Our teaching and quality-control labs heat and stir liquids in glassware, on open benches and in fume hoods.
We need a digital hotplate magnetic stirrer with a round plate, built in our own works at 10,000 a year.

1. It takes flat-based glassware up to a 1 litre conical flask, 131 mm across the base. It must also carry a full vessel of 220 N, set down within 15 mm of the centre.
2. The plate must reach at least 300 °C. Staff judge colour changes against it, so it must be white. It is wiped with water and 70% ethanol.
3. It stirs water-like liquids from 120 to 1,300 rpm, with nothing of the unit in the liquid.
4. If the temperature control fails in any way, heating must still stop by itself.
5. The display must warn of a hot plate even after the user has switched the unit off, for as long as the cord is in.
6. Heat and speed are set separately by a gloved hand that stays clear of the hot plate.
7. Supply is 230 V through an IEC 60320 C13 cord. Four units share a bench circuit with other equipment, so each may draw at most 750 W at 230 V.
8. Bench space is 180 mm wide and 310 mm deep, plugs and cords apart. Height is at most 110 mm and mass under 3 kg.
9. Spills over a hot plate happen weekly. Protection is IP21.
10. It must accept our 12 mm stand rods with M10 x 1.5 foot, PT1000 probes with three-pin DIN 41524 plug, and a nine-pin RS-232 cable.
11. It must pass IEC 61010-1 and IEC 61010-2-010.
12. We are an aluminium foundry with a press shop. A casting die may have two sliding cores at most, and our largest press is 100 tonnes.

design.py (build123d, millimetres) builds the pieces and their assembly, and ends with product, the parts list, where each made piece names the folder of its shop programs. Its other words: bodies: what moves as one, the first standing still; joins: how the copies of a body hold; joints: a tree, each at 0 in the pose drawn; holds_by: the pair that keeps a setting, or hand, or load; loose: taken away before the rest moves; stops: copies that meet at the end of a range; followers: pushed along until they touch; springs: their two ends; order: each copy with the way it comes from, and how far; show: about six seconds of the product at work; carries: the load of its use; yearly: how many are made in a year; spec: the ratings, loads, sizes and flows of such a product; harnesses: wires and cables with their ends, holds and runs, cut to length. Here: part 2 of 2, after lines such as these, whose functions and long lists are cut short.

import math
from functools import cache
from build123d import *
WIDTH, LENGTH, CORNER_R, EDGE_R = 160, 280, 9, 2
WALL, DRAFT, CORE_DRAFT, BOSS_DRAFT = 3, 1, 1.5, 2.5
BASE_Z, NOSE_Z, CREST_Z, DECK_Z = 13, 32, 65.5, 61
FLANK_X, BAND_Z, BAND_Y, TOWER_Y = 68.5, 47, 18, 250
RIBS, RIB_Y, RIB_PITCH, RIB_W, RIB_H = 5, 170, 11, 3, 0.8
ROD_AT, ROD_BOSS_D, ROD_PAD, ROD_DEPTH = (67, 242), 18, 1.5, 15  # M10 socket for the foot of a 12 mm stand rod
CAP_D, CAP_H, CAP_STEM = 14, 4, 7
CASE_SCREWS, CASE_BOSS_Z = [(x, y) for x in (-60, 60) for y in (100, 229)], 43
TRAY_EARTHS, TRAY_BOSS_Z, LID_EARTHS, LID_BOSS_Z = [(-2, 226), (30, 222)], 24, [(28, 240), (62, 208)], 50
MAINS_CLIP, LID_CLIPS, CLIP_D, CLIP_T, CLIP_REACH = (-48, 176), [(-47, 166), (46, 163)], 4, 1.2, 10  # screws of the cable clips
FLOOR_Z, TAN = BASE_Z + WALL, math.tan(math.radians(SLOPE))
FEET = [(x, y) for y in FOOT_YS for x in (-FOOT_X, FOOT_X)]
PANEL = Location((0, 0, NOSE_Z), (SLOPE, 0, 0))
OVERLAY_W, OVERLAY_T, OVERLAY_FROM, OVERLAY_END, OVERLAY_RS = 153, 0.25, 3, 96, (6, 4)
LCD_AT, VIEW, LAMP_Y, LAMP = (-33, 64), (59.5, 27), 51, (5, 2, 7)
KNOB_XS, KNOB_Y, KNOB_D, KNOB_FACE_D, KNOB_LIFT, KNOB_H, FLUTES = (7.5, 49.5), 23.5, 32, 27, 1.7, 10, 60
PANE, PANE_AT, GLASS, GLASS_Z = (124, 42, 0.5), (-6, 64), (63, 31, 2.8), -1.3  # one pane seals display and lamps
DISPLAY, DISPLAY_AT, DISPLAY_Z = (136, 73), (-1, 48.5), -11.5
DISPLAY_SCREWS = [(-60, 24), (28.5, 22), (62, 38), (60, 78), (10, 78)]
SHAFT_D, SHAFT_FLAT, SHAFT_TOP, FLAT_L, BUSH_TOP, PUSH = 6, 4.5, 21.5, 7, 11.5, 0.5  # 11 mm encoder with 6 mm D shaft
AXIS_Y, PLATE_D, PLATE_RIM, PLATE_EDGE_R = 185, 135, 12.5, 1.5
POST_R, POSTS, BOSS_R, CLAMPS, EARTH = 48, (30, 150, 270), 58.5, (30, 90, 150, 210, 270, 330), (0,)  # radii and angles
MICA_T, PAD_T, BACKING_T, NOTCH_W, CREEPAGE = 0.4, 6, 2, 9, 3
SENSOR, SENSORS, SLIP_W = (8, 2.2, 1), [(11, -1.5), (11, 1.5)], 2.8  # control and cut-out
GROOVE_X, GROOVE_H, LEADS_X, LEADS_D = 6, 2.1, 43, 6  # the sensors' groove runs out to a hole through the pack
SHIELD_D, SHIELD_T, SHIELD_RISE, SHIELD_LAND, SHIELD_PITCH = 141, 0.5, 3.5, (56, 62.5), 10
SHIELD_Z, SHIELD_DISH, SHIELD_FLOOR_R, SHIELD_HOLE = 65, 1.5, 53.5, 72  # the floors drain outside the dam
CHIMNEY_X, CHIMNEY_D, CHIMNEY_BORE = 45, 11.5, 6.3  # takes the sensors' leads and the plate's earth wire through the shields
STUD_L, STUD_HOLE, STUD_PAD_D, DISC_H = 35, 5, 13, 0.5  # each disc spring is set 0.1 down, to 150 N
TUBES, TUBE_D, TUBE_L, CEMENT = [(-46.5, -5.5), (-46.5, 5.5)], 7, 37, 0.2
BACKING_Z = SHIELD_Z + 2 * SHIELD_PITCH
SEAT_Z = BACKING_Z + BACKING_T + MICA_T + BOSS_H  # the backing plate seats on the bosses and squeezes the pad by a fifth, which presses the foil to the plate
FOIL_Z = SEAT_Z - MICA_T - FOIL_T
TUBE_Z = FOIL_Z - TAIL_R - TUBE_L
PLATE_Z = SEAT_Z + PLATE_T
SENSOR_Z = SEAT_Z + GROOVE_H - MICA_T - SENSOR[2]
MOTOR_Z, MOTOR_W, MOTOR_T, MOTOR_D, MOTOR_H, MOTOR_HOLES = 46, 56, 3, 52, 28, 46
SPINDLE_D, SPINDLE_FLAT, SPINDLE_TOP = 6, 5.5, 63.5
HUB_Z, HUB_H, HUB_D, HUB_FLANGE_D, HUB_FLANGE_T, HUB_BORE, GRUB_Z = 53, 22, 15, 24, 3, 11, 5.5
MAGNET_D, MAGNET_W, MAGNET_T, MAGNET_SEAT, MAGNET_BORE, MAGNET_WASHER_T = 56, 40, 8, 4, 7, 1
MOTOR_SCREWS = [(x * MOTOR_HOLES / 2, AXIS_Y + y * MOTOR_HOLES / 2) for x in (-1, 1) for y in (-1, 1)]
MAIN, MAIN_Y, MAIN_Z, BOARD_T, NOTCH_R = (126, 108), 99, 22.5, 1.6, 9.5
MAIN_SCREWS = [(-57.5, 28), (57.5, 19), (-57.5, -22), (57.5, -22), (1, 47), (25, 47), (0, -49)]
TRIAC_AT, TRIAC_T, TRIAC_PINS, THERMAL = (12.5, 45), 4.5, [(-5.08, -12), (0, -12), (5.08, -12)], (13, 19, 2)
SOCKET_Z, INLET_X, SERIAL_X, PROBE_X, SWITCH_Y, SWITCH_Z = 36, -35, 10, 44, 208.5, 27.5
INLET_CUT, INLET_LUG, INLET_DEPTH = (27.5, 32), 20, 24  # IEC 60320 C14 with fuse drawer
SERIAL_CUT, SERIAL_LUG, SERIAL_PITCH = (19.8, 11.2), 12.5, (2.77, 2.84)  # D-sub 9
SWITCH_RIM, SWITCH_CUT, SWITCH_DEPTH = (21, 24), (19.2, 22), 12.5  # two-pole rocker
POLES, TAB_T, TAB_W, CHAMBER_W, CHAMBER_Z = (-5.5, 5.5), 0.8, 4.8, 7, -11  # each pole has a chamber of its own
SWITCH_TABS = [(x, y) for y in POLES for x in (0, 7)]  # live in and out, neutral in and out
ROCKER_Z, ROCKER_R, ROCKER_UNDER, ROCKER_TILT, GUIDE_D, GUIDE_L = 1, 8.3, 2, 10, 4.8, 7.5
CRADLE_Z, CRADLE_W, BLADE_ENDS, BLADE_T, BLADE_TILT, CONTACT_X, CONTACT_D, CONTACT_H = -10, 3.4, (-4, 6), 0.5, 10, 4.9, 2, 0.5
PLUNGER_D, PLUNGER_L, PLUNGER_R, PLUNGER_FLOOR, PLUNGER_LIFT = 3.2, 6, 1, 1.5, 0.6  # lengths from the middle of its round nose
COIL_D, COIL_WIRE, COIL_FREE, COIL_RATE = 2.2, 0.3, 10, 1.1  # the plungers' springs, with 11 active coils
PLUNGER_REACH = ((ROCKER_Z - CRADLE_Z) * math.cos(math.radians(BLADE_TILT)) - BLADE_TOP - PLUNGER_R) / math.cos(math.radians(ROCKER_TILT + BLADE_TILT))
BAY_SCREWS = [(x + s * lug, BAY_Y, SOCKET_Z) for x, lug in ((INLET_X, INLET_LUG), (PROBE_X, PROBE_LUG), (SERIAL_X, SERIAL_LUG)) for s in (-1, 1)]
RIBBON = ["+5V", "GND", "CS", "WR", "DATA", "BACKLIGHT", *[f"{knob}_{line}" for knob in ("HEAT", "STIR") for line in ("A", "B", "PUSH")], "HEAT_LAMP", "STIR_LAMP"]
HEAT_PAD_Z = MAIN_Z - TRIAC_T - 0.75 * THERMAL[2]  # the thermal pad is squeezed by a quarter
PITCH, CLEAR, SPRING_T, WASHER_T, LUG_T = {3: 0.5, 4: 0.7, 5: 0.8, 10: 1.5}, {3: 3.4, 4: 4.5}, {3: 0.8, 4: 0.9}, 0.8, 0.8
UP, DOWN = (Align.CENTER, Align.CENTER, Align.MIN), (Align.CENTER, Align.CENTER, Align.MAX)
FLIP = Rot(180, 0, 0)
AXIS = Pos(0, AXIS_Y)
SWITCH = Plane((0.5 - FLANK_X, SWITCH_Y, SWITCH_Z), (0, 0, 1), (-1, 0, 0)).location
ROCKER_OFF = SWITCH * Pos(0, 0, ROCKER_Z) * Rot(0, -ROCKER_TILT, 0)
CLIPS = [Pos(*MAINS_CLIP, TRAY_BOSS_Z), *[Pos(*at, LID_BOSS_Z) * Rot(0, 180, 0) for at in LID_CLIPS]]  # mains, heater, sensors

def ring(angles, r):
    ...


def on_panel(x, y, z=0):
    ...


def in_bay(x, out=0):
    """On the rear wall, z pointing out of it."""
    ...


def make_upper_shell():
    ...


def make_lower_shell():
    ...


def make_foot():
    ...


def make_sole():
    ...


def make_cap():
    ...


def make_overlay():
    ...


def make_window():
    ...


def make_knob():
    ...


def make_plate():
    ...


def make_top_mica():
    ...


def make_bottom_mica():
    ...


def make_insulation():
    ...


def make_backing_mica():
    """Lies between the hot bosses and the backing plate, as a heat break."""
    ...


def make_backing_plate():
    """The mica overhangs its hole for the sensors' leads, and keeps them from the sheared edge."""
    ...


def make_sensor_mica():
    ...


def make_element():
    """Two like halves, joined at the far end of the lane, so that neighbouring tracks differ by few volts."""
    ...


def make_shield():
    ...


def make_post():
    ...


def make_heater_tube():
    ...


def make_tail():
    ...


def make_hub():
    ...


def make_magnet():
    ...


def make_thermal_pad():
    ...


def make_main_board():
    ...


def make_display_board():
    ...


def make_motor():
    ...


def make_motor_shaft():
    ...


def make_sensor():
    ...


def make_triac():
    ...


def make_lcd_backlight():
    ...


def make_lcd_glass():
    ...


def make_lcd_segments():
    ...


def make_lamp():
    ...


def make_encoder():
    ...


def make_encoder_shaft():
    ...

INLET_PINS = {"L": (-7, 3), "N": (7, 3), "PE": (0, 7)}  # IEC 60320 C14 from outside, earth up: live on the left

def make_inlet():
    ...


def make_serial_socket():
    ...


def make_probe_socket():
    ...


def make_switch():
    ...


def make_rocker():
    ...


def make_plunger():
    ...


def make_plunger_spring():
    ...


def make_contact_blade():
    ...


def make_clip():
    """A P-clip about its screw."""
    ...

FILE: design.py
def pan_screw(d, length):
    head, high = {3: (5.6, 2.4), 4: (8, 3.1)}[d]
    with BuildPart() as screw:
        Cylinder(head / 2, high, align=UP)
        fillet(screw.faces().sort_by(Axis.Z)[-1].edges(), high / 2)
        Cylinder(d / 2, length, align=DOWN)
        with Locations((0, 0, high), Location((0, 0, high), (0, 0, 90))):
            Box(d, d / 5, high / 2, align=DOWN, mode=Mode.SUBTRACT)
    return screw.part


def flat_screw(d, length):
    with BuildPart() as screw:
        Cone(d / 2, 1.12 * d, 0.62 * d, align=DOWN)
        Cylinder(d / 2, length, align=DOWN)
        with BuildSketch():
            RegularPolygon(d / 3, 6, major_radius=False)
        extrude(amount=-d / 2, mode=Mode.SUBTRACT)
    return screw.part


def make_set_screw():
    with BuildPart() as screw:
        Cylinder(2, 5, align=DOWN)
        chamfer(screw.faces().sort_by(Axis.Z)[0].edges(), 0.5)
        with BuildSketch():
            RegularPolygon(1, 6, major_radius=False)
        extrude(amount=-2, mode=Mode.SUBTRACT)
    return screw.part


def make_jack_post():
    with BuildPart() as post:
        with BuildSketch():
            RegularPolygon(2.4, 6, major_radius=False)
            Circle(1.2, mode=Mode.SUBTRACT)
        extrude(amount=5)
        Cylinder(1.5, 6, align=DOWN)
    return post.part


def make_washer(d, bore=4.3, thickness=WASHER_T):
    with BuildPart() as washer:
        Cylinder(d / 2, thickness, align=UP)
        Hole(bore / 2)
    return washer.part


def make_disc_spring():
    with BuildPart() as disc:  # as set
        with BuildSketch(Plane.XZ):
            Polygon((4, 0), (4, 0.4), (2.1, DISC_H), (2.1, DISC_H - 0.4), align=None)
        revolve(axis=Axis.Z)
    return disc.part


def make_stud():
    with BuildPart() as stud:  # its head is flush with the sheet
        Cylinder(2, STUD_L, align=UP)
        chamfer(stud.faces().sort_by(Axis.Z)[-1].edges(), 0.45)
    return stud.part


def make_lock_nut():
    with BuildPart() as nut:
        with BuildSketch():
            RegularPolygon(3.5, 6, major_radius=False)
        extrude(amount=3.2)
        Cylinder(3.3, 5, align=UP)
        Hole(2)
    return nut.part


if __name__ == "__main__":
    foot, sole, shield, post, tube, tail, knob = make_foot(), make_sole(), make_shield(), make_post(), make_heater_tube(), make_tail(), make_knob()
    encoder, encoder_shaft, lamp, sensor, slip, jack_post, clip = make_encoder(), make_encoder_shaft(), make_lamp(), make_sensor(), make_sensor_mica(), make_jack_post(), make_clip()
    washer, plain_washer, clamp_washer, disc, stud, nut = make_washer(8), make_washer(9), make_washer(6.2, 3.1, SPRING_T[3]), make_disc_spring(), make_stud(), make_lock_nut()
    m3x6, m3x10, m4x8, m4x10, inlet_screw = pan_screw(3, 6), pan_screw(3, 10), pan_screw(4, 8), pan_screw(4, 10), flat_screw(3, 8)
    plunger, plunger_spring, blade = make_plunger(), make_plunger_spring(), make_contact_blade()
    earths = [*[Pos(*at, TRAY_BOSS_Z) for at in TRAY_EARTHS], *[Pos(*at, LID_BOSS_Z) * FLIP for at in LID_EARTHS]]
    plate_earth = AXIS * Pos(BOSS_R, 0, PLATE_Z - PLATE_RIM) * FLIP
    post_seats = [AXIS * Pos(*at, DECK_Z) * FLIP for at in ring(POSTS, POST_R)]
    clamp_seats = [AXIS * Pos(*at, BACKING_Z) * FLIP for at in ring(CLAMPS, BOSS_R)]
    motor_seats = [Pos(*at, MOTOR_Z + MOTOR_T) for at in MOTOR_SCREWS]
    assembly = Compound(children=[
        Pos() * make_lower_shell(),  # Lower shell-1
        Pos() * make_upper_shell(),  # Upper shell-1
        *[Pos(*at, CASE_BOSS_Z - WALL) * FLIP * m4x10 for at in CASE_SCREWS],  # Case screw
        *[Pos(*at) * foot for at in FEET],  # Foot
        *[Pos(*at) * sole for at in FEET],  # Sole
        Pos(*ROD_AT, DECK_Z + ROD_PAD) * make_cap(),  # Socket cap-1
        AXIS * Pos(0, 0, PLATE_Z) * make_plate(),  # Plate-1
        *[AXIS * Pos((GROOVE_X + LEADS_X) / 2, y, SENSOR_Z + SENSOR[2]) * slip for _, y in SENSORS],  # Sensor mica
        AXIS * Pos(*SENSORS[0], SENSOR_Z) * sensor,  # Control sensor-1
        AXIS * Pos(*SENSORS[1], SENSOR_Z) * sensor,  # Cut-out sensor-1
        AXIS * Pos(0, 0, SEAT_Z - MICA_T) * make_top_mica(),  # Top mica-1
        AXIS * Pos(0, 0, FOIL_Z) * make_element(),  # Heating element-1
        AXIS * Pos(0, 0, FOIL_Z - MICA_T) * make_bottom_mica(),  # Bottom mica-1
        AXIS * Pos(0, 0, FOIL_Z - MICA_T - PAD_T) * make_insulation(),  # Insulation-1
        AXIS * Pos(0, 0, BACKING_Z + BACKING_T) * make_backing_mica(),  # Backing mica-1
        AXIS * Pos(0, 0, BACKING_Z) * make_backing_plate(),  # Backing plate-1
        *[seat * clamp_washer for seat in clamp_seats],  # Clamp washer
        *[seat * Pos(0, 0, SPRING_T[3]) * m3x10 for seat in clamp_seats],  # Clamp screw
        *[AXIS * Pos(*at, FOIL_Z) * tail for at in TUBES],  # Heater tail
        *[AXIS * Pos(*at, TUBE_Z) * tube for at in TUBES],  # Heater tube
        *[AXIS * Pos(*at, BACKING_Z + BACKING_T) * FLIP * stud for at in ring(POSTS, POST_R)],  # Post stud
        *[AXIS * Pos(*at, SHIELD_Z + SHIELD_T + k * SHIELD_PITCH) * post for k in (0, 1) for at in ring(POSTS, POST_R)],  # Post
        *[AXIS * Pos(0, 0, SHIELD_Z + k * SHIELD_PITCH) * shield for k in (0, 1)],  # Heat shield
        *[seat * plain_washer for seat in post_seats],  # Post washer
        *[seat * Pos(0, 0, WASHER_T + DISC_H) * way * disc for way in (FLIP, Rot()) for seat in post_seats],  # Disc spring
        *[seat * Pos(0, 0, WASHER_T + 2 * DISC_H) * nut for seat in post_seats],  # Post nut
        *[seat * washer for seat in [*earths, plate_earth, *motor_seats]],  # Lock washer
        *[seat * Pos(0, 0, WASHER_T + LUG_T) * m4x8 for seat in earths],  # Earth screw
        plate_earth * Pos(0, 0, WASHER_T + LUG_T) * make_washer(7.6, 4.1, SPRING_T[4]),  # Plate earth washer-1
        plate_earth * Pos(0, 0, WASHER_T + LUG_T + SPRING_T[4]) * m4x10,  # Plate earth screw-1
        *[seat * clip for seat in CLIPS],  # Cable clip
        *[seat * Pos(0, 0, 2 * CLIP_T) * m4x8 for seat in CLIPS],  # Clip screw
        AXIS * Pos(0, 0, MOTOR_Z) * make_motor(),  # Motor-1
        AXIS * Pos(0, 0, MOTOR_Z) * make_motor_shaft(),  # Motor shaft-1
        *[seat * Pos(0, 0, WASHER_T) * m4x10 for seat in motor_seats],  # Motor screw
        AXIS * Pos(0, 0, HUB_Z) * make_hub(),  # Hub-1
        AXIS * Pos(SPINDLE_FLAT - SPINDLE_D / 2 + 5, 0, HUB_Z + GRUB_Z) * Rot(0, 90, 0) * make_set_screw(),  # Set screw-1
        AXIS * Pos(0, 0, HUB_Z + HUB_H) * make_magnet(),  # Magnet-1
        AXIS * Pos(0, 0, HUB_Z + HUB_H + MAGNET_SEAT) * make_washer(12, thickness=MAGNET_WASHER_T),  # Magnet washer-1
        AXIS * Pos(0, 0, HUB_Z + HUB_H + MAGNET_SEAT + MAGNET_WASHER_T) * pan_screw(4, 12),  # Magnet screw-1
        Pos(0, MAIN_Y, MAIN_Z) * make_main_board(),  # Main board-1
        Pos(0, MAIN_Y, MAIN_Z) * Pos(*TRIAC_AT) * make_triac(),  # Triac-1
        Pos(0, MAIN_Y, HEAT_PAD_Z) * Pos(*TRIAC_AT) * make_thermal_pad(),  # Thermal pad-1
        *[Pos(x, MAIN_Y + y, MAIN_Z + BOARD_T) * m3x6 for x, y in MAIN_SCREWS],  # Main board screw
        on_panel(0, 0, DISPLAY_Z - BOARD_T) * make_display_board(),  # Display board-1
        *[on_panel(*at, DISPLAY_Z - BOARD_T) * FLIP * m3x6 for at in DISPLAY_SCREWS],  # Display screw
        on_panel(*LCD_AT, DISPLAY_Z) * make_lcd_backlight(),  # LCD backlight-1
        on_panel(*LCD_AT, GLASS_Z - GLASS[2]) * make_lcd_glass(),  # LCD glass-1
        on_panel(*LCD_AT, GLASS_Z) * make_lcd_segments(),  # LCD segments-1
        *[on_panel(x, LAMP_Y, GLASS_Z) * lamp for x in KNOB_XS],  # Lamp
        *[on_panel(x, KNOB_Y, DISPLAY_Z) * encoder for x in KNOB_XS],  # Encoder
        *[on_panel(x, KNOB_Y, DISPLAY_Z) * encoder_shaft for x in KNOB_XS],  # Encoder shaft
        *[on_panel(x, KNOB_Y, KNOB_LIFT) * knob for x in KNOB_XS],  # Knob
        on_panel(*PANE_AT, -OVERLAY_T - PANE[2]) * make_window(),  # Window-1
        PANEL * make_overlay(),  # Overlay-1
        in_bay(INLET_X) * make_inlet(),  # Mains inlet-1
        *[in_bay(x, 3) * inlet_screw for x, _, _ in BAY_SCREWS[:2]],  # Inlet screw
        in_bay(PROBE_X) * make_probe_socket(),  # Probe socket-1
        *[in_bay(x, 1) * m3x6 for x, _, _ in BAY_SCREWS[2:4]],  # Socket screw
        in_bay(SERIAL_X) * make_serial_socket(),  # Serial socket-1
        *[in_bay(x, 1) * jack_post for x, _, _ in BAY_SCREWS[4:]],  # Jack post
        SWITCH * make_switch(),  # Mains switch-1
        ROCKER_OFF * make_rocker(),  # Rocker-1
        *[ROCKER_OFF * Pos(0, y, -PLUNGER_REACH) * plunger for y in POLES],  # Plunger
        *[ROCKER_OFF * Pos(0, y, PLUNGER_FLOOR - PLUNGER_REACH) * plunger_spring for y in POLES],  # Plunger spring
        *[SWITCH * Pos(0, y, CRADLE_Z) * Rot(0, BLADE_TILT, 0) * blade for y in POLES],  # Contact blade
    ])


def copies(name, count):
    return [f"{name}-{k + 1}" for k in range(count)]


def made(folder, material, finish):
    return {"folder": folder, "material": material, "finish": finish}


def bought(name, material, finish, grams, **more):
    return {"bought": name, "material": material, "finish": finish, "grams": grams, **more}


def stainless(name):
    return {"bought": name, "material": STAINLESS, "finish": "stainless steel"}


def put(names, way, travel=30):
    return {"put": [names] if isinstance(names, str) else names, "from": list(way), "travel": travel}


def point(place, *at):
    return list((place * Pos(*at)).position)


ABOVE, BELOW, REAR, FRONT, LEFT, RIGHT = (0, 0, 1), (0, 0, -1), (0, 1, 0), (0, -1, 0), (-1, 0, 0), (1, 0, 0)
FACING = tuple(Plane(PANEL).z_dir)
BEHIND = tuple(-Plane(PANEL).z_dir)
GREY, STAINLESS = "#aab0b5", "stainless steel 304"
MOTOR = "brushless DC motor 24 V 18 W with Hall sensors, 56 mm flange, 0.064 N m at 1500 rpm"
ENCODER = "incremental encoder with 5 N push switch, 20 detents of 10 N mm, 6 mm D shaft"
LCD = "segment LCD display 8 digits and flags with LED backlight 5 V 0.1 W, 26 pins at 2.54, 63 x 31"
ROCKER = f"snap-in mains rocker switch, 2-pole, 250 V 6 A, 21 x 24, operating force 3 N; each compression spring {COIL_RATE} N/mm, free length {COIL_FREE} mm"
SENSOR_NAME = "PT1000 thin-film temperature sensor to 500 C, with leads"
CASE, LID = "Lower shell-1", "Upper shell-1"
WASHERS, TAILS, HEATER_TUBES = copies("Lock washer", 9), copies("Heater tail", 2), copies("Heater tube", 2)
STUDS, SLEEVES, DISCS = copies("Post stud", 3), copies("Post", 6), copies("Disc spring", 6)
PLUNGERS, COILS, BLADES = copies("Plunger", 2), copies("Plunger spring", 2), copies("Contact blade", 2)


def plug(ref, **more):
    return {"board": "Main board-1", "ref": ref, **more}


def end(on, by, at, out, **more):
    return {"on": on, "by": by, "at": list(at), "out": list(out), **more}


def inlet_tab(pin):
    return end("Mains inlet-1", "spade 4.8", point(in_bay(INLET_X), *INLET_PINS[pin], -INLET_DEPTH), FRONT)


def clipped(k):
    return {"by": f"Cable clip-{k}", "at": point(CLIPS[k - 1], -CLIP_REACH, 0, CLIP_D / 2 + CLIP_T), "along": FRONT, "after": f"Clip screw-{k}"}


def taped(x):
    return {"by": "tape", "on": CASE, "at": [x, AXIS_Y, FLOOR_Z + 1.2], "along": FRONT}


def sensor_end(name, x, y):
    return end(name, "lead", (x + SENSOR[0] / 2, AXIS_Y + y, SENSOR_Z + SENSOR[2] / 2), RIGHT, row=REAR, pitch=0.8)


SWITCH_PINS = {str(k): point(SWITCH, *at, -SWITCH_DEPTH) for k, at in enumerate(SWITCH_TABS, 1)}
EARTH_WIRE, HEATER_AMPS = "0.75 mm2 green-yellow", 2.6
# The lid's leads reach their plugs while it lies upside down beside the tray, on the right
# The wires that touch the plate are nickel in glass braid, good to 450 C, with bare nickel lugs and glass sleeving.
harnesses = [
    {"name": "Mains", "after": "Clip screw-1",
     "ends": {"live": inlet_tab("L"), "neutral": inlet_tab("N"), "board": plug("J1"),
              "switch": end("Mains switch-1", "spade 4.8", point(SWITCH, SWITCH_TABS[1][0] / 2, 0, -SWITCH_DEPTH), RIGHT, pins=SWITCH_PINS)},
     "holds": {"clip": clipped(1)},
     "runs": [["live", 40, [-30, 208, 39], [-33, 200, 34], "switch"], ["neutral", 48, [-41, 210, 42], [-32, 211, 38], [-32, 215, 30], "switch"],
              {"via": ["switch", 60, [-34, 203, 24], [-42, 193, 22], [-56, 188, 25], "clip", 55, [-57, 160, 36], [-52, 152, 50], "board"], "cover": "ties"}],
     "wires": [["L", "live.1", "switch.1", "AWG20 brown", 2.8], ["L", "switch.1", "board.7", "AWG20 brown", 0.2], ["L_SWITCHED", "switch.2", "board.5", "AWG20 black", HEATER_AMPS],
               ["N", "neutral.1", "switch.3", "AWG20 blue", 2.8], ["N", "switch.3", "board.3", "AWG20 blue", 0.2], ["N_SWITCHED", "switch.4", "board.1", "AWG20 grey", HEATER_AMPS]]},
    {"name": "Earth", "after": "Earth screw-1",
     "ends": {"inlet": inlet_tab("PE"), "tray": end("Earth screw-1", "ring M4", (*TRAY_EARTHS[0], TRAY_BOSS_Z + WASHER_T), LEFT, row=ABOVE)},
     "runs": [["inlet", 60, [-32, 215, 49], [-22, 220, 52], [-17, 226, 42], [-21, 226, 31], "tray"]],
     "wires": [["PE", "inlet.1", "tray.1", EARTH_WIRE]]},
    {"name": "Lid earth", "after": "Earth screw-2",
     "ends": {"tray": end("Earth screw-2", "ring M4", (*TRAY_EARTHS[1], TRAY_BOSS_Z + WASHER_T), LEFT, row=ABOVE),
              "lid": end("Earth screw-3", "ring M4", (*LID_EARTHS[0], LID_BOSS_Z - WASHER_T), LEFT, row=BELOW)},
     "runs": [["tray", 170, [8, 221, 32], [16, 219, 40], [34, 222, 42], [38, 230, 46], [22, 229, 52], [0, 224, 50], [-11, 234, 47], [-2, 245, 48], "lid"]],
     "wires": [["PE", "tray.1", "lid.1", EARTH_WIRE]]},
    {"name": "Plate earth", "after": "Plate earth screw-1",
     "ends": {"plate": end("Plate earth screw-1", "ring M4", (BOSS_R, AXIS_Y, PLATE_Z - PLATE_RIM - WASHER_T), (-0.6, 0.8, 0), row=BELOW),
              "lid": end("Earth screw-4", "ring M4", (*LID_EARTHS[1], LID_BOSS_Z - WASHER_T), FRONT, row=BELOW, after="Earth screw-4", fitted_in_place=True)},
     "runs": [["plate", 90, [44, 199, 82], [42, 193, 82], [CHIMNEY_X + 1, AXIS_Y + 1.5, 74], [CHIMNEY_X + 1, AXIS_Y + 1.5, 57], [53, 183, 48], "lid"]],
     "wires": [["PE", "plate.1", "lid.1", "AWG18 glass braid green-yellow"]]},
    {"name": "Heater", "after": "Clip screw-2",
     "ends": {**{name: end(name, "spade 2.8", (x, AXIS_Y + y, TUBE_Z - 0.5), BELOW) for name, (x, y) in zip(TAILS, TUBES)}, "board": plug("J2")},
     "holds": {"clip": clipped(2)},
     "runs": [[TAILS[0], 32, [-42, 181, 37], [-37, 179, 43], "clip"], [TAILS[1], 41, [-42, 190, 36], [-36, 184, 43], "clip"],
              {"via": ["clip", 230, [-38, 150, 54], [-52, 130, 53], [-48, 100, 53], [-25, 90, 54], [5, 90, 50], [15, 108, 47], [8, 125, 45], [-9, 128, 46], [-12, 140, 52], "board"], "cover": "sleeve"}],
     "wires": [[net, f"{name}.1", f"board.{pin}", "AWG20 PTFE white", HEATER_AMPS] for net, name, pin in zip(("N_HEATER", "HEATER"), TAILS, (1, 3))]},
    {"name": "Sensors", "after": "Cut-out sensor-1",
     "ends": {"control": sensor_end("Control sensor-1", *SENSORS[0]), "limit": sensor_end("Cut-out sensor-1", *SENSORS[1]),
              **{ref: plug(ref, fitted_in_place=True, keyed="colour of the leads") for ref in ("J5", "J6")}},
     "holds": {"pack": {"at": [LEADS_X, AXIS_Y, BACKING_Z + 1], "along": BELOW}, "clip": clipped(3), "fork": {"at": [50, 132, 48], "along": REAR}},
     "runs": [["control", 34, [LEADS_X - 4, AXIS_Y - 1, SEAT_Z + 0.8], "pack"], ["limit", 34, [LEADS_X - 4, AXIS_Y + 1, SEAT_Z + 0.8], "pack"],
              {"via": ["pack", 60, [CHIMNEY_X - 1, AXIS_Y - 1.5, 76], [CHIMNEY_X - 1, AXIS_Y - 1.5, 56], [50, 177, 48],
                       "clip", 105, [64, 148, 50], [70, 125, 52], [62, 111, 53], [51, 116, 52], "fork"], "cover": "sleeve"},
              ["fork", 35, [42, 143, 46], "J5"], ["fork", 32, [49, 144, 45], "J6"]],
     "wires": [[n, f"{sensor}.{k}", f"{ref}.{k}", f"AWG28 glass braid {colour}", 0.001]
               for sensor, ref, net, colour in (("control", "J5", "PLATE", "white"), ("limit", "J6", "LIMIT", "red")) for k, n in ((1, net), (2, "GND"))]},
    {"name": "Motor", "after": "@rotor",
     "ends": {"motor": end("Motor-1", "lead", (MOTOR_D / 2 + 3, AXIS_Y, MOTOR_Z - 8), RIGHT, row=REAR, pitch=1.2), "board": plug("J3")},
     "runs": [{"via": ["motor", 100, [41, 176, 36], [29, 152, 34], [32, 132, 36], [41, 120, 44], "board"], "cover": "ties"}],
     "wires": [[net, f"motor.{k}", f"board.{k}", f"AWG26 {colour}", 0.75 if k > 5 else 0.02] for k, (net, colour) in
               enumerate((("+5V", "red"), ("GND", "black"), ("HALL_U", "yellow"), ("HALL_V", "green"), ("HALL_W", "blue"), ("U", "brown"), ("V", "orange"), ("W", "grey")), 1)]},
    {"name": "Serial", "after": "Serial socket-1",  # both sockets come wired, and their plugs pass the cut-outs
     "ends": {"socket": end("Serial socket-1", "solder", point(in_bay(SERIAL_X), 0, 0, -8), FRONT,
                            pins={str(k): point(in_bay(SERIAL_X), (3 - k) * SERIAL_PITCH[0], SERIAL_PITCH[1] / 2, -8) for k in (2, 3, 5)}), "board": plug("J4")},
     "holds": {"tape": taped(50)},
     "runs": [{"via": ["socket", 90, [16, 238, 34], [40, 230, 28], [46, 210, 20], "tape", 75, [54, 160, 28], [54, 138, 42], "board"], "cover": "ties"}],
     "wires": [["TX", "socket.2", "board.1", "AWG26 yellow"], ["RX", "socket.3", "board.2", "AWG26 green"], ["GND", "socket.5", "board.3", "AWG26 black"]]},
    {"name": "Probe", "after": "Probe socket-1",
     "ends": {"socket": end("Probe socket-1", "solder", point(in_bay(PROBE_X), 0, 0, -13), FRONT, pins={str(k): point(in_bay(PROBE_X), (2 - k) * 3.5, 0, -13) for k in (1, 3)}),
              "board": plug("J9")},
     "holds": {"tape": taped(58)},
     "runs": [{"via": ["socket", 70, [46, 225, 34], [55, 205, 22], "tape", 65, [60, 162, 27], [59, 148, 41], "board"], "cover": "twisted"}],
     "wires": [["PROBE", "socket.1", "board.1", "AWG26 white"], ["GND", "socket.3", "board.2", "AWG26 black"]]},
    {"name": "Display", "after": "@rotor",
     "ends": {"main": plug("J7", exit=REAR), "panel": {"board": "Display board-1", "ref": "J1", "exit": tuple(Plane(PANEL).y_dir)}},
     "runs": [["main", 160, [31, 107, 41], [31, 114, 49], [31, 140, 49], [31, 144, 53], [31, 138, 56.5], [31, 100, 55], [31, 88, 43], "panel"]],
     "cables": [{"kind": "ribbon 14-way", "from": "main", "to": "panel", "cores": [[net, str(k), str(k), "grey", 0.05] for k, net in enumerate(RIBBON, 1)]}]}]

acts = [
    {"act": "lift", "grip": CASE, "at": [FLANK_X, RIB_Y, 26], "by": ["weight"], "curve": [[0, 0], [1, 24], [50, 24]], "source": "worked"},
    {"act": "plug in the mains cord", "mate": "IEC 60320 C13 plug", "grip": "Mains inlet-1", "at": point(in_bay(INLET_X), 0, 5, 3), "hold": CASE, "by": ["contact springs of the plug"],
     "curve": [[0, 0], [5, 3], [8, 35], [15, 25], [16.5, 50]], "source": "worked"},
    {"act": "pull the cap from the rod socket", "joint": "cap", "from": 0, "to": CAP_STEM + 3, "grip": "Socket cap-1", "at": [*ROD_AT, DECK_Z + ROD_PAD + CAP_H], "hold": CASE,
     "by": [["Socket cap-1", LID]], "curve": [[0, 0], [0.5, 11], [3, 6], [CAP_STEM - 1.5, 0.3], [CAP_STEM + 3, 0]], "source": "worked"},
    {"act": "screw in the stand rod", "mate": "12 mm rod with M10 foot", "grip": LID, "at": [*ROD_AT, DECK_Z + ROD_PAD], "hold": CASE, "by": ["thread friction", "shoulder of the rod"],
     "curve": [[0, 10], [2850, 30], [2880, 1500]], "source": "worked"},
    {"act": "plug in the probe", "mate": "DIN 41524 plug", "grip": "Probe socket-1", "at": point(in_bay(PROBE_X), 0, 0, 2), "hold": CASE, "by": ["contact springs of the socket"],
     "curve": [[0, 0], [3, 14], [8, 10], [9, 25]], "source": "worked"},
    {"act": "set a full 1 litre beaker on the plate", "mate": "beaker 1000 ml", "grip": "Plate-1", "at": [0, AXIS_Y, PLATE_Z], "hold": CASE, "by": ["weight"],
     "curve": [[0, 13], [29.5, 13], [30, 0]], "source": "worked"},
    {"act": "switch on", "joint": "power", "from": 0, "to": 20, "grip": "Rocker-1", "at": point(SWITCH, 6.5, 0, 4.5), "hold": CASE, "by": [*COILS, *map(list, zip(PLUNGERS, BLADES))],
     "curve": [[0, 0], [0.5, 3.1], [8, 2.3], [11, 0.1], [12, -0.6], [19.5, -1.2], [20, 3]], "source": "worked"},
    {"act": "knob detent", "joint": "heat.turn", "from": 0, "to": 36, "grip": "Knob-1", "at": point(PANEL, KNOB_XS[0], KNOB_Y, KNOB_LIFT + KNOB_H / 2), "hold": CASE,
     "by": ["detent spring of the bought encoder", "grease"], "curve": [[0, 3], [4.5, 10], [13.5, -4], [18, 3], [22.5, 10], [31.5, -4], [36, 3]], "source": "worked"},
    {"act": "key press", "joint": "stir.slide", "from": 0, "to": PUSH, "grip": "Knob-2", "at": point(PANEL, KNOB_XS[1], KNOB_Y, KNOB_LIFT + KNOB_H), "hold": CASE,
     "by": ["snap dome of the bought encoder"], "curve": [[0, 0], [0.3, 5], [0.45, 2.5], [PUSH, 6]], "source": "worked"}]  # both knobs turn and press alike

product = {
    "name": "Digital hotplate magnetic stirrer",
    "yearly": 10000,
    "pieces": {
        "Lower shell": made("lower_shell", "aluminium A380", GREY + " paint"),
        "Upper shell": made("upper_shell", "aluminium A380", GREY + " paint"),
        "Foot": made("foot", "aluminium 6061-T6", "aluminium"),
        "Sole": made("sole", "rubber EPDM", "grey rubber"),
        "Socket cap": made("socket_cap", "silicone", GREY + " rubber"),
        "Plate": made("plate", "aluminium A380", "white paint"),  # a sprayed ceramic coat, good to 450 C
        "Sensor mica": made("sensor_mica", "mica sheet", "#c9c2ae"),  # every mica piece is phlogopite, good to 700 C
        "Top mica": made("top_mica", "mica sheet", "#c9c2ae"),
        "Heating element": made("element", "nichrome", "steel"),
        "Bottom mica": made("bottom_mica", "mica sheet", "#c9c2ae"),
        "Insulation": made("insulation", "felt", "white"),  # of ceramic fibre, good to 1200 C
        "Backing mica": made("backing_mica", "mica sheet", "#c9c2ae"),
        "Backing plate": made("backing_plate", STAINLESS, "stainless steel"),
        "Heater tail": made("heater_tail", STAINLESS, "stainless steel"),
        "Heater tube": made("heater_tube", "ceramic steatite", "#d8d2c0"),
        "Post": made("post", STAINLESS, "stainless steel"),
        "Heat shield": made("heat_shield", STAINLESS, "chrome"),  # polished to a mirror, not plated
        "Hub": made("hub", "aluminium 6061-T6", "aluminium"),
        "Magnet": made("magnet", "ceramic ferrite magnet", "#3a3330"),
        "Main board": made("main_board", "FR4", "green"),
        "Thermal pad": made("thermal_pad", "silicone", "white rubber"),  # a soft, ceramic-filled gap pad
        "Display board": made("display_board", "FR4", "green"),
        "Knob": made("knob", "ABS", "#a9b0b5 plastic"),
        "Window": made("window", "PC", "clear"),
        "Overlay": made("overlay", "polyester film", "white plastic"),
        "Motor": bought(MOTOR, "steel, copper and aluminium", "aluminium", 460),
        "Motor shaft": bought(MOTOR, "steel", "steel", 10),
        "Control sensor": bought(SENSOR_NAME, "ceramic", "white", 0.1),
        "Cut-out sensor": bought(SENSOR_NAME, "ceramic", "white", 0.1),
        "Triac": bought("triac BTA16-600B, insulated TO-220, 3 W", "copper and epoxy", "black plastic", 2),
        "LCD backlight": bought(LCD, "acrylic", "white plastic", 12),
        "LCD glass": bought(LCD, "glass", "#86a8d0 plastic", 13),
        "LCD segments": bought(LCD, "polariser film", "#14246a plastic", 0.02),
        "Lamp": bought("LED 2 x 5 rectangular, red, 2 V 10 mA", "epoxy", "#6a6264 plastic", 0.2),
        "Encoder": bought(ENCODER, "zinc steel", "zinc steel", 4.5),

        "Encoder shaft": bought(ENCODER, "aluminium", "aluminium", 1.1),
        "Mains inlet": bought("IEC appliance inlet C14, 10 A, with fuse T4A, screwed, 4.8 mm tabs", "pa6", "black plastic", 18),
        "Probe socket": bought("DIN 41524 panel socket, 3 pins, for a PT1000 probe", "zinc steel", "nickel", 6),
        "Serial socket": bought("D-sub 9 panel socket, RS232, solder cups", "zinc steel", "nickel", 7),
        "Mains switch": bought(ROCKER, "pa66", "black plastic", 4.3),
        "Rocker": bought(ROCKER, "pa66", "black plastic", 1.6),
        "Plunger": bought(ROCKER, "pa66", "white plastic", 0.03),
        "Plunger spring": bought(ROCKER, "spring steel", "steel", 0.05),
        "Contact blade": bought(ROCKER, "brass", "silver", 0.2),
        "Jack post": bought("D-sub jack post, M3 x 6 stud", "brass", "nickel", 1, threads=[{"male": True, "d": 3, "pitch": 0.5, "from": [0, 0, 0], "to": [0, 0, -6]}]),
        "Lock washer": bought("toothed lock washer DIN 6797 M4", "stainless steel", "stainless steel", 0.2),
        "Case screw": {"bought": "ISO7045 M4x10"},
        "Motor screw": {"bought": "ISO7045 M4x10"},
        "Earth screw": {"bought": "ISO7045 M4x8"},
        "Clip screw": {"bought": "ISO7045 M4x8"},
        "Cable clip": bought("nylon P-clip 4 mm, 10 wide, M4, black", "pa6", "black plastic", 0.5, flexible=True),
        "Clamp screw": stainless("ISO7045 M3x10"),
        "Clamp washer": bought("spring lock washer M3, DIN 127 B, 3.1 x 6.2 x 0.8", "stainless steel", "stainless steel", 0.1),
        "Plate earth screw": stainless("ISO7045 M4x10"),
        "Plate earth washer": bought("spring lock washer M4, DIN 127 B, 4.1 x 7.6 x 0.9", "stainless steel", "stainless steel", 0.2),
        "Post stud": stainless(f"STUD M4x{STUD_L}"),  # self-clinching, of the hard grade for stainless sheet
        "Post washer": stainless("ISO7089 M4"),
        "Disc spring": bought("disc spring DIN 2093 A, 8 x 4.2 x 0.4, 210 N", "stainless spring steel", "stainless steel", 0.11, flexible=True),  # pairs let the posts lean as the pack grows
        "Post nut": {"bought": "ISO10511 M4"},
        "Magnet screw": stainless("ISO7045 M4x12"),
        "Magnet washer": bought("large washer ISO 7093 M4, 4.3 x 12 x 1", "stainless steel", "stainless steel", 0.8),
        "Set screw": {"bought": "ISO4026 M4x5"},
        "Main board screw": {"bought": "ISO7045 M3x6"},
        "Display screw": {"bought": "ISO7045 M3x6"},
        "Socket screw": {"bought": "ISO7045 M3x6"},
        "Inlet screw": {"bought": "ISO10642 M3x8"},
    },
    "bodies": {"case": ["Lower shell-1"], "rotor": ["Motor shaft-1", "Hub-1", "Set screw-1", "Magnet-1", "Magnet washer-1", "Magnet screw-1"],
               "heat knob": ["Knob-1", "Encoder shaft-1"], "stir knob": ["Knob-2", "Encoder shaft-2"], "rocker": ["Rocker-1", *COILS], "cap": ["Socket cap-1"],
               **{f"plunger {k}": [f"Plunger-{k}"] for k in (1, 2)}, **{f"blade {k}": [f"Contact blade-{k}"] for k in (1, 2)}},
    "joins": [*[[f"Sole-{k}", f"Foot-{k}", "glue"] for k in (1, 2, 3, 4)],
              *[[f"Knob-{k}", f"Encoder shaft-{k}", "press"] for k in (1, 2)],
              *[[name, "Display board-1", "solder"] for name in ("Encoder-1", "Encoder-2", "Lamp-1", "Lamp-2", "LCD backlight-1")],
              ["Heating element-1", "Top mica-1", "glue"],  # a binder holds the foil until the pack is clamped, and burns off at the first heating
              *[[name, f"Sensor mica-{k}", "glue"] for k, sensor in ((1, "Control sensor-1"), (2, "Cut-out sensor-1")) for name in (sensor, "Plate-1")],  # ceramic cement, good to 1000 C
              *[[name, "Heating element-1", "weld"] for name in TAILS],  # spot welds along each lap
              *[[tail, tube, "glue"] for tail, tube in zip(TAILS, HEATER_TUBES)],  # ceramic cement in the bore takes the push of the receptacle off the welds
              *[[name, "Upper shell-1", "glue"] for name in HEATER_TUBES],  # silicone, which also keeps spills out
              *[[name, "Backing plate-1", "press"] for name in STUDS],
              ["LCD glass-1", "LCD backlight-1", "glue"], ["LCD segments-1", "LCD glass-1", "glue"],  # one bought unit, clipped together by its pins
              ["Triac-1", "Main board-1", "solder"], ["Thermal pad-1", "Lower shell-1", "glue"],
              ["Magnet-1", "Hub-1", "glue"],  # epoxy, good to 200 C
              ["Set screw-1", "Hub-1", "glue"], ["Magnet screw-1", "Hub-1", "glue"], *[[foot, CASE, "glue"] for foot in copies("Foot", 4)],  # threadlocker, good to 200 C
              ["Overlay-1", "Upper shell-1", "glue"], ["Window-1", "Overlay-1", "glue"], ["Mains switch-1", "Lower shell-1", "snap"]],
    "joints": [{"name": "spin", "type": "hinge", "on": "case", "moves": "rotor", "at": [0, AXIS_Y, MOTOR_Z], "axis": ABOVE},
               *[{"name": name, "type": "turn-slide", "on": "case", "moves": f"{name} knob", "at": point(PANEL, x, KNOB_Y), "axis": BEHIND, "range": [0, PUSH],
                  "holds_by": [f"Encoder shaft-{k}", f"Encoder-{k}"]} for k, name, x in zip((1, 2), ("heat", "stir"), KNOB_XS)],
               {"name": "power", "type": "hinge", "on": "case", "moves": "rocker", "at": point(SWITCH, 0, 0, ROCKER_Z), "axis": tuple(Plane(SWITCH).y_dir), "range": [0, 2 * ROCKER_TILT],
                "holds_by": ["Plunger-1", "Contact blade-1"]},
               *[{"name": f"plunger {k}", "type": "slide", "on": "rocker", "moves": f"plunger {k}", "at": point(ROCKER_OFF, 0, y, -GUIDE_L), "axis": tuple(Plane(ROCKER_OFF).z_dir),
                  "range": [0, PLUNGER_LIFT]} for k, y in enumerate(POLES, 1)],
               *[{"name": f"blade {k}", "type": "hinge", "on": "case", "moves": f"blade {k}", "at": point(SWITCH, 0, y, CRADLE_Z), "axis": tuple(-Plane(SWITCH).y_dir),
                  "range": [0, 2 * BLADE_TILT]} for k, y in enumerate(POLES, 1)],
               {"name": "cap", "type": "slide", "on": "case", "moves": "cap", "at": [*ROD_AT, DECK_Z], "axis": ABOVE, "range": [0, CAP_STEM + 3], "loose": True,
                "holds_by": ["Socket cap-1", "Upper shell-1"]}],
    "stops": [*[{"joint": "power", "at": at, "between": ["Rocker-1", "Mains switch-1"]} for at in (0, 2 * ROCKER_TILT)],
              *[{"joint": f"blade {k}", "at": at, "between": [f"Contact blade-{k}", "Mains switch-1"]} for k in (1, 2) for at in (0, 2 * BLADE_TILT)]],
    "followers": [follower for k in (1, 2) for way in (1, -1) for follower in (  # each plunger rides on its blade, and tips it either way as it passes the cradle
        {"joint": f"plunger {k}", "between": [f"Plunger-{k}", f"Contact blade-{k}"], "toward": -1},
        {"joint": f"blade {k}", "between": [f"Contact blade-{k}", f"Plunger-{k}"], "toward": way})],
    "springs": [{"copy": f"Plunger spring-{k}", "from": [f"plunger {k}", point(ROCKER_OFF, 0, y, PLUNGER_FLOOR - PLUNGER_REACH)], "to": ["rocker", point(ROCKER_OFF, 0, y, 0)]}
                for k, y in enumerate(POLES, 1)],
    "order": [put("Lower shell-1", ABOVE), put(copies("Foot", 4), BELOW), put(copies("Sole", 4), BELOW),
              put("Mains inlet-1", REAR, 60), put(copies("Inlet screw", 2), REAR),
              put(["Mains switch-1", "Rocker-1", *PLUNGERS, *COILS, *BLADES], tuple(Plane(SWITCH).z_dir), 40), put("Thermal pad-1", ABOVE, 60),
              {"group": "controller", "steps": [put("Main board-1", ABOVE), put("Triac-1", BELOW)]}, put("@controller", ABOVE, 60), put(copies("Main board screw", 7), ABOVE, 60),
              put(["Probe socket-1", "Serial socket-1"], REAR, 60), put(copies("Socket screw", 2) + copies("Jack post", 2), REAR),
              put(WASHERS[:2], ABOVE, 60), put(["Earth screw-1", "Earth screw-2"], ABOVE, 60), put("Cable clip-1", ABOVE, 60), put("Clip screw-1", ABOVE, 60),
              put(["Motor-1", "Motor shaft-1"], ABOVE, 60), put(WASHERS[5:], ABOVE), put(copies("Motor screw", 4), ABOVE),
              {"group": "rotor", "steps": [put("Hub-1", ABOVE), put("Magnet-1", ABOVE), put("Magnet washer-1", ABOVE), put("Magnet screw-1", ABOVE), put("Set screw-1", RIGHT, 10)]}, put("@rotor", ABOVE),
              {"group": "lid", "steps": [
                  put("Plate-1", ABOVE), *[put(name, BELOW) for name in (*copies("Sensor mica", 2), "Control sensor-1", "Cut-out sensor-1")],
                  {"group": "heater", "steps": [put("Heating element-1", ABOVE), put(TAILS, BELOW), put("Top mica-1", ABOVE)]}, put("@heater", BELOW),
                  put("Bottom mica-1", BELOW, 60), put("Insulation-1", BELOW, 60), put("Backing mica-1", BELOW, 60),
                  {"group": "backing", "steps": [put("Backing plate-1", ABOVE), put(STUDS, ABOVE, 40)]}, put("@backing", BELOW, 60),
                  put(copies("Clamp washer", 6), BELOW), put(copies("Clamp screw", 6), BELOW), put(WASHERS[4], BELOW), put("Plate earth washer-1", BELOW), put("Plate earth screw-1", BELOW),
                  put(HEATER_TUBES + SLEEVES[3:], BELOW, 50), put("Heat shield-2", BELOW, 40), put(SLEEVES[:3], BELOW), put("Heat shield-1", BELOW), put("Upper shell-1", BELOW, 40),
                  put(copies("Post washer", 3), BELOW), put(DISCS[:3], BELOW), put(DISCS[3:], BELOW), put(copies("Post nut", 3), BELOW),
                  put(WASHERS[3], BELOW), put("Earth screw-4", BELOW), put(["Cable clip-2", "Cable clip-3"], BELOW), put(["Clip screw-2", "Clip screw-3"], BELOW),
                  {"group": "display", "steps": [put("Display board-1", FACING), put(["LCD backlight-1", "LCD glass-1", "LCD segments-1"], FACING),
                                                 put(copies("Encoder", 2) + copies("Encoder shaft", 2), FACING), put(copies("Lamp", 2), FACING)]},
                  put("@display", BEHIND, 50), put(copies("Display screw", 5), BEHIND), put("Window-1", FACING), put("Overlay-1", FACING), put(copies("Knob", 2), FACING),
                  put(WASHERS[2], BELOW), put("Earth screw-3", BELOW)]},  # on the tray's earth strap, with the lid lying beside the tray
              put("@lid", ABOVE, 80), put(copies("Case screw", 4), BELOW, 50), put("Socket cap-1", ABOVE)],
    "show": [{"move": {"power": 20}, "seconds": 0.4}, {"light": True, "seconds": 0.4},
             {"move": {"heat.turn": 180}, "seconds": 1}, {"move": {"heat.slide": PUSH}, "seconds": 0.2}, {"move": {"heat.slide": 0}, "seconds": 0.2},
             {"move": {"stir.turn": 270}, "seconds": 1}, {"move": {"stir.slide": PUSH}, "seconds": 0.2}, {"move": {"stir.slide": 0}, "seconds": 0.2},
             {"move": {"spin": 1800}, "seconds": 2.5, "steady": True}],
    "harnesses": harnesses,
    "carries": [{"on": ["Plate-1"], "newtons": 220}],  # 20 litres of water and their vessel
    "spec": {"size": [WIDTH, LENGTH, PLATE_Z], "grams": 2420,
             "volts": 230, "watts": 650, "ip": 21, "rpm": 1500, "hot": {"Heating element-1": 520, "Plate-1": 340},
             "range_c": [5, 40], "wetted": [], "meets": ["water", "ethanol"],  # the room's air, and what the case is wiped with; only the vessel touches the sample
             "mates": [[LID, "M10"]], "loads": [{"joint": "spin", "newton_metres": 0.064}],
             "work": [{"drive": "spin", "by": "motor", "out": "spin", "travel": 360, "newtons": 40, "rated": 64}],  # at the magnet; its field drags a bar, which slips at 4 to 8 N mm
             "acts": acts},
}
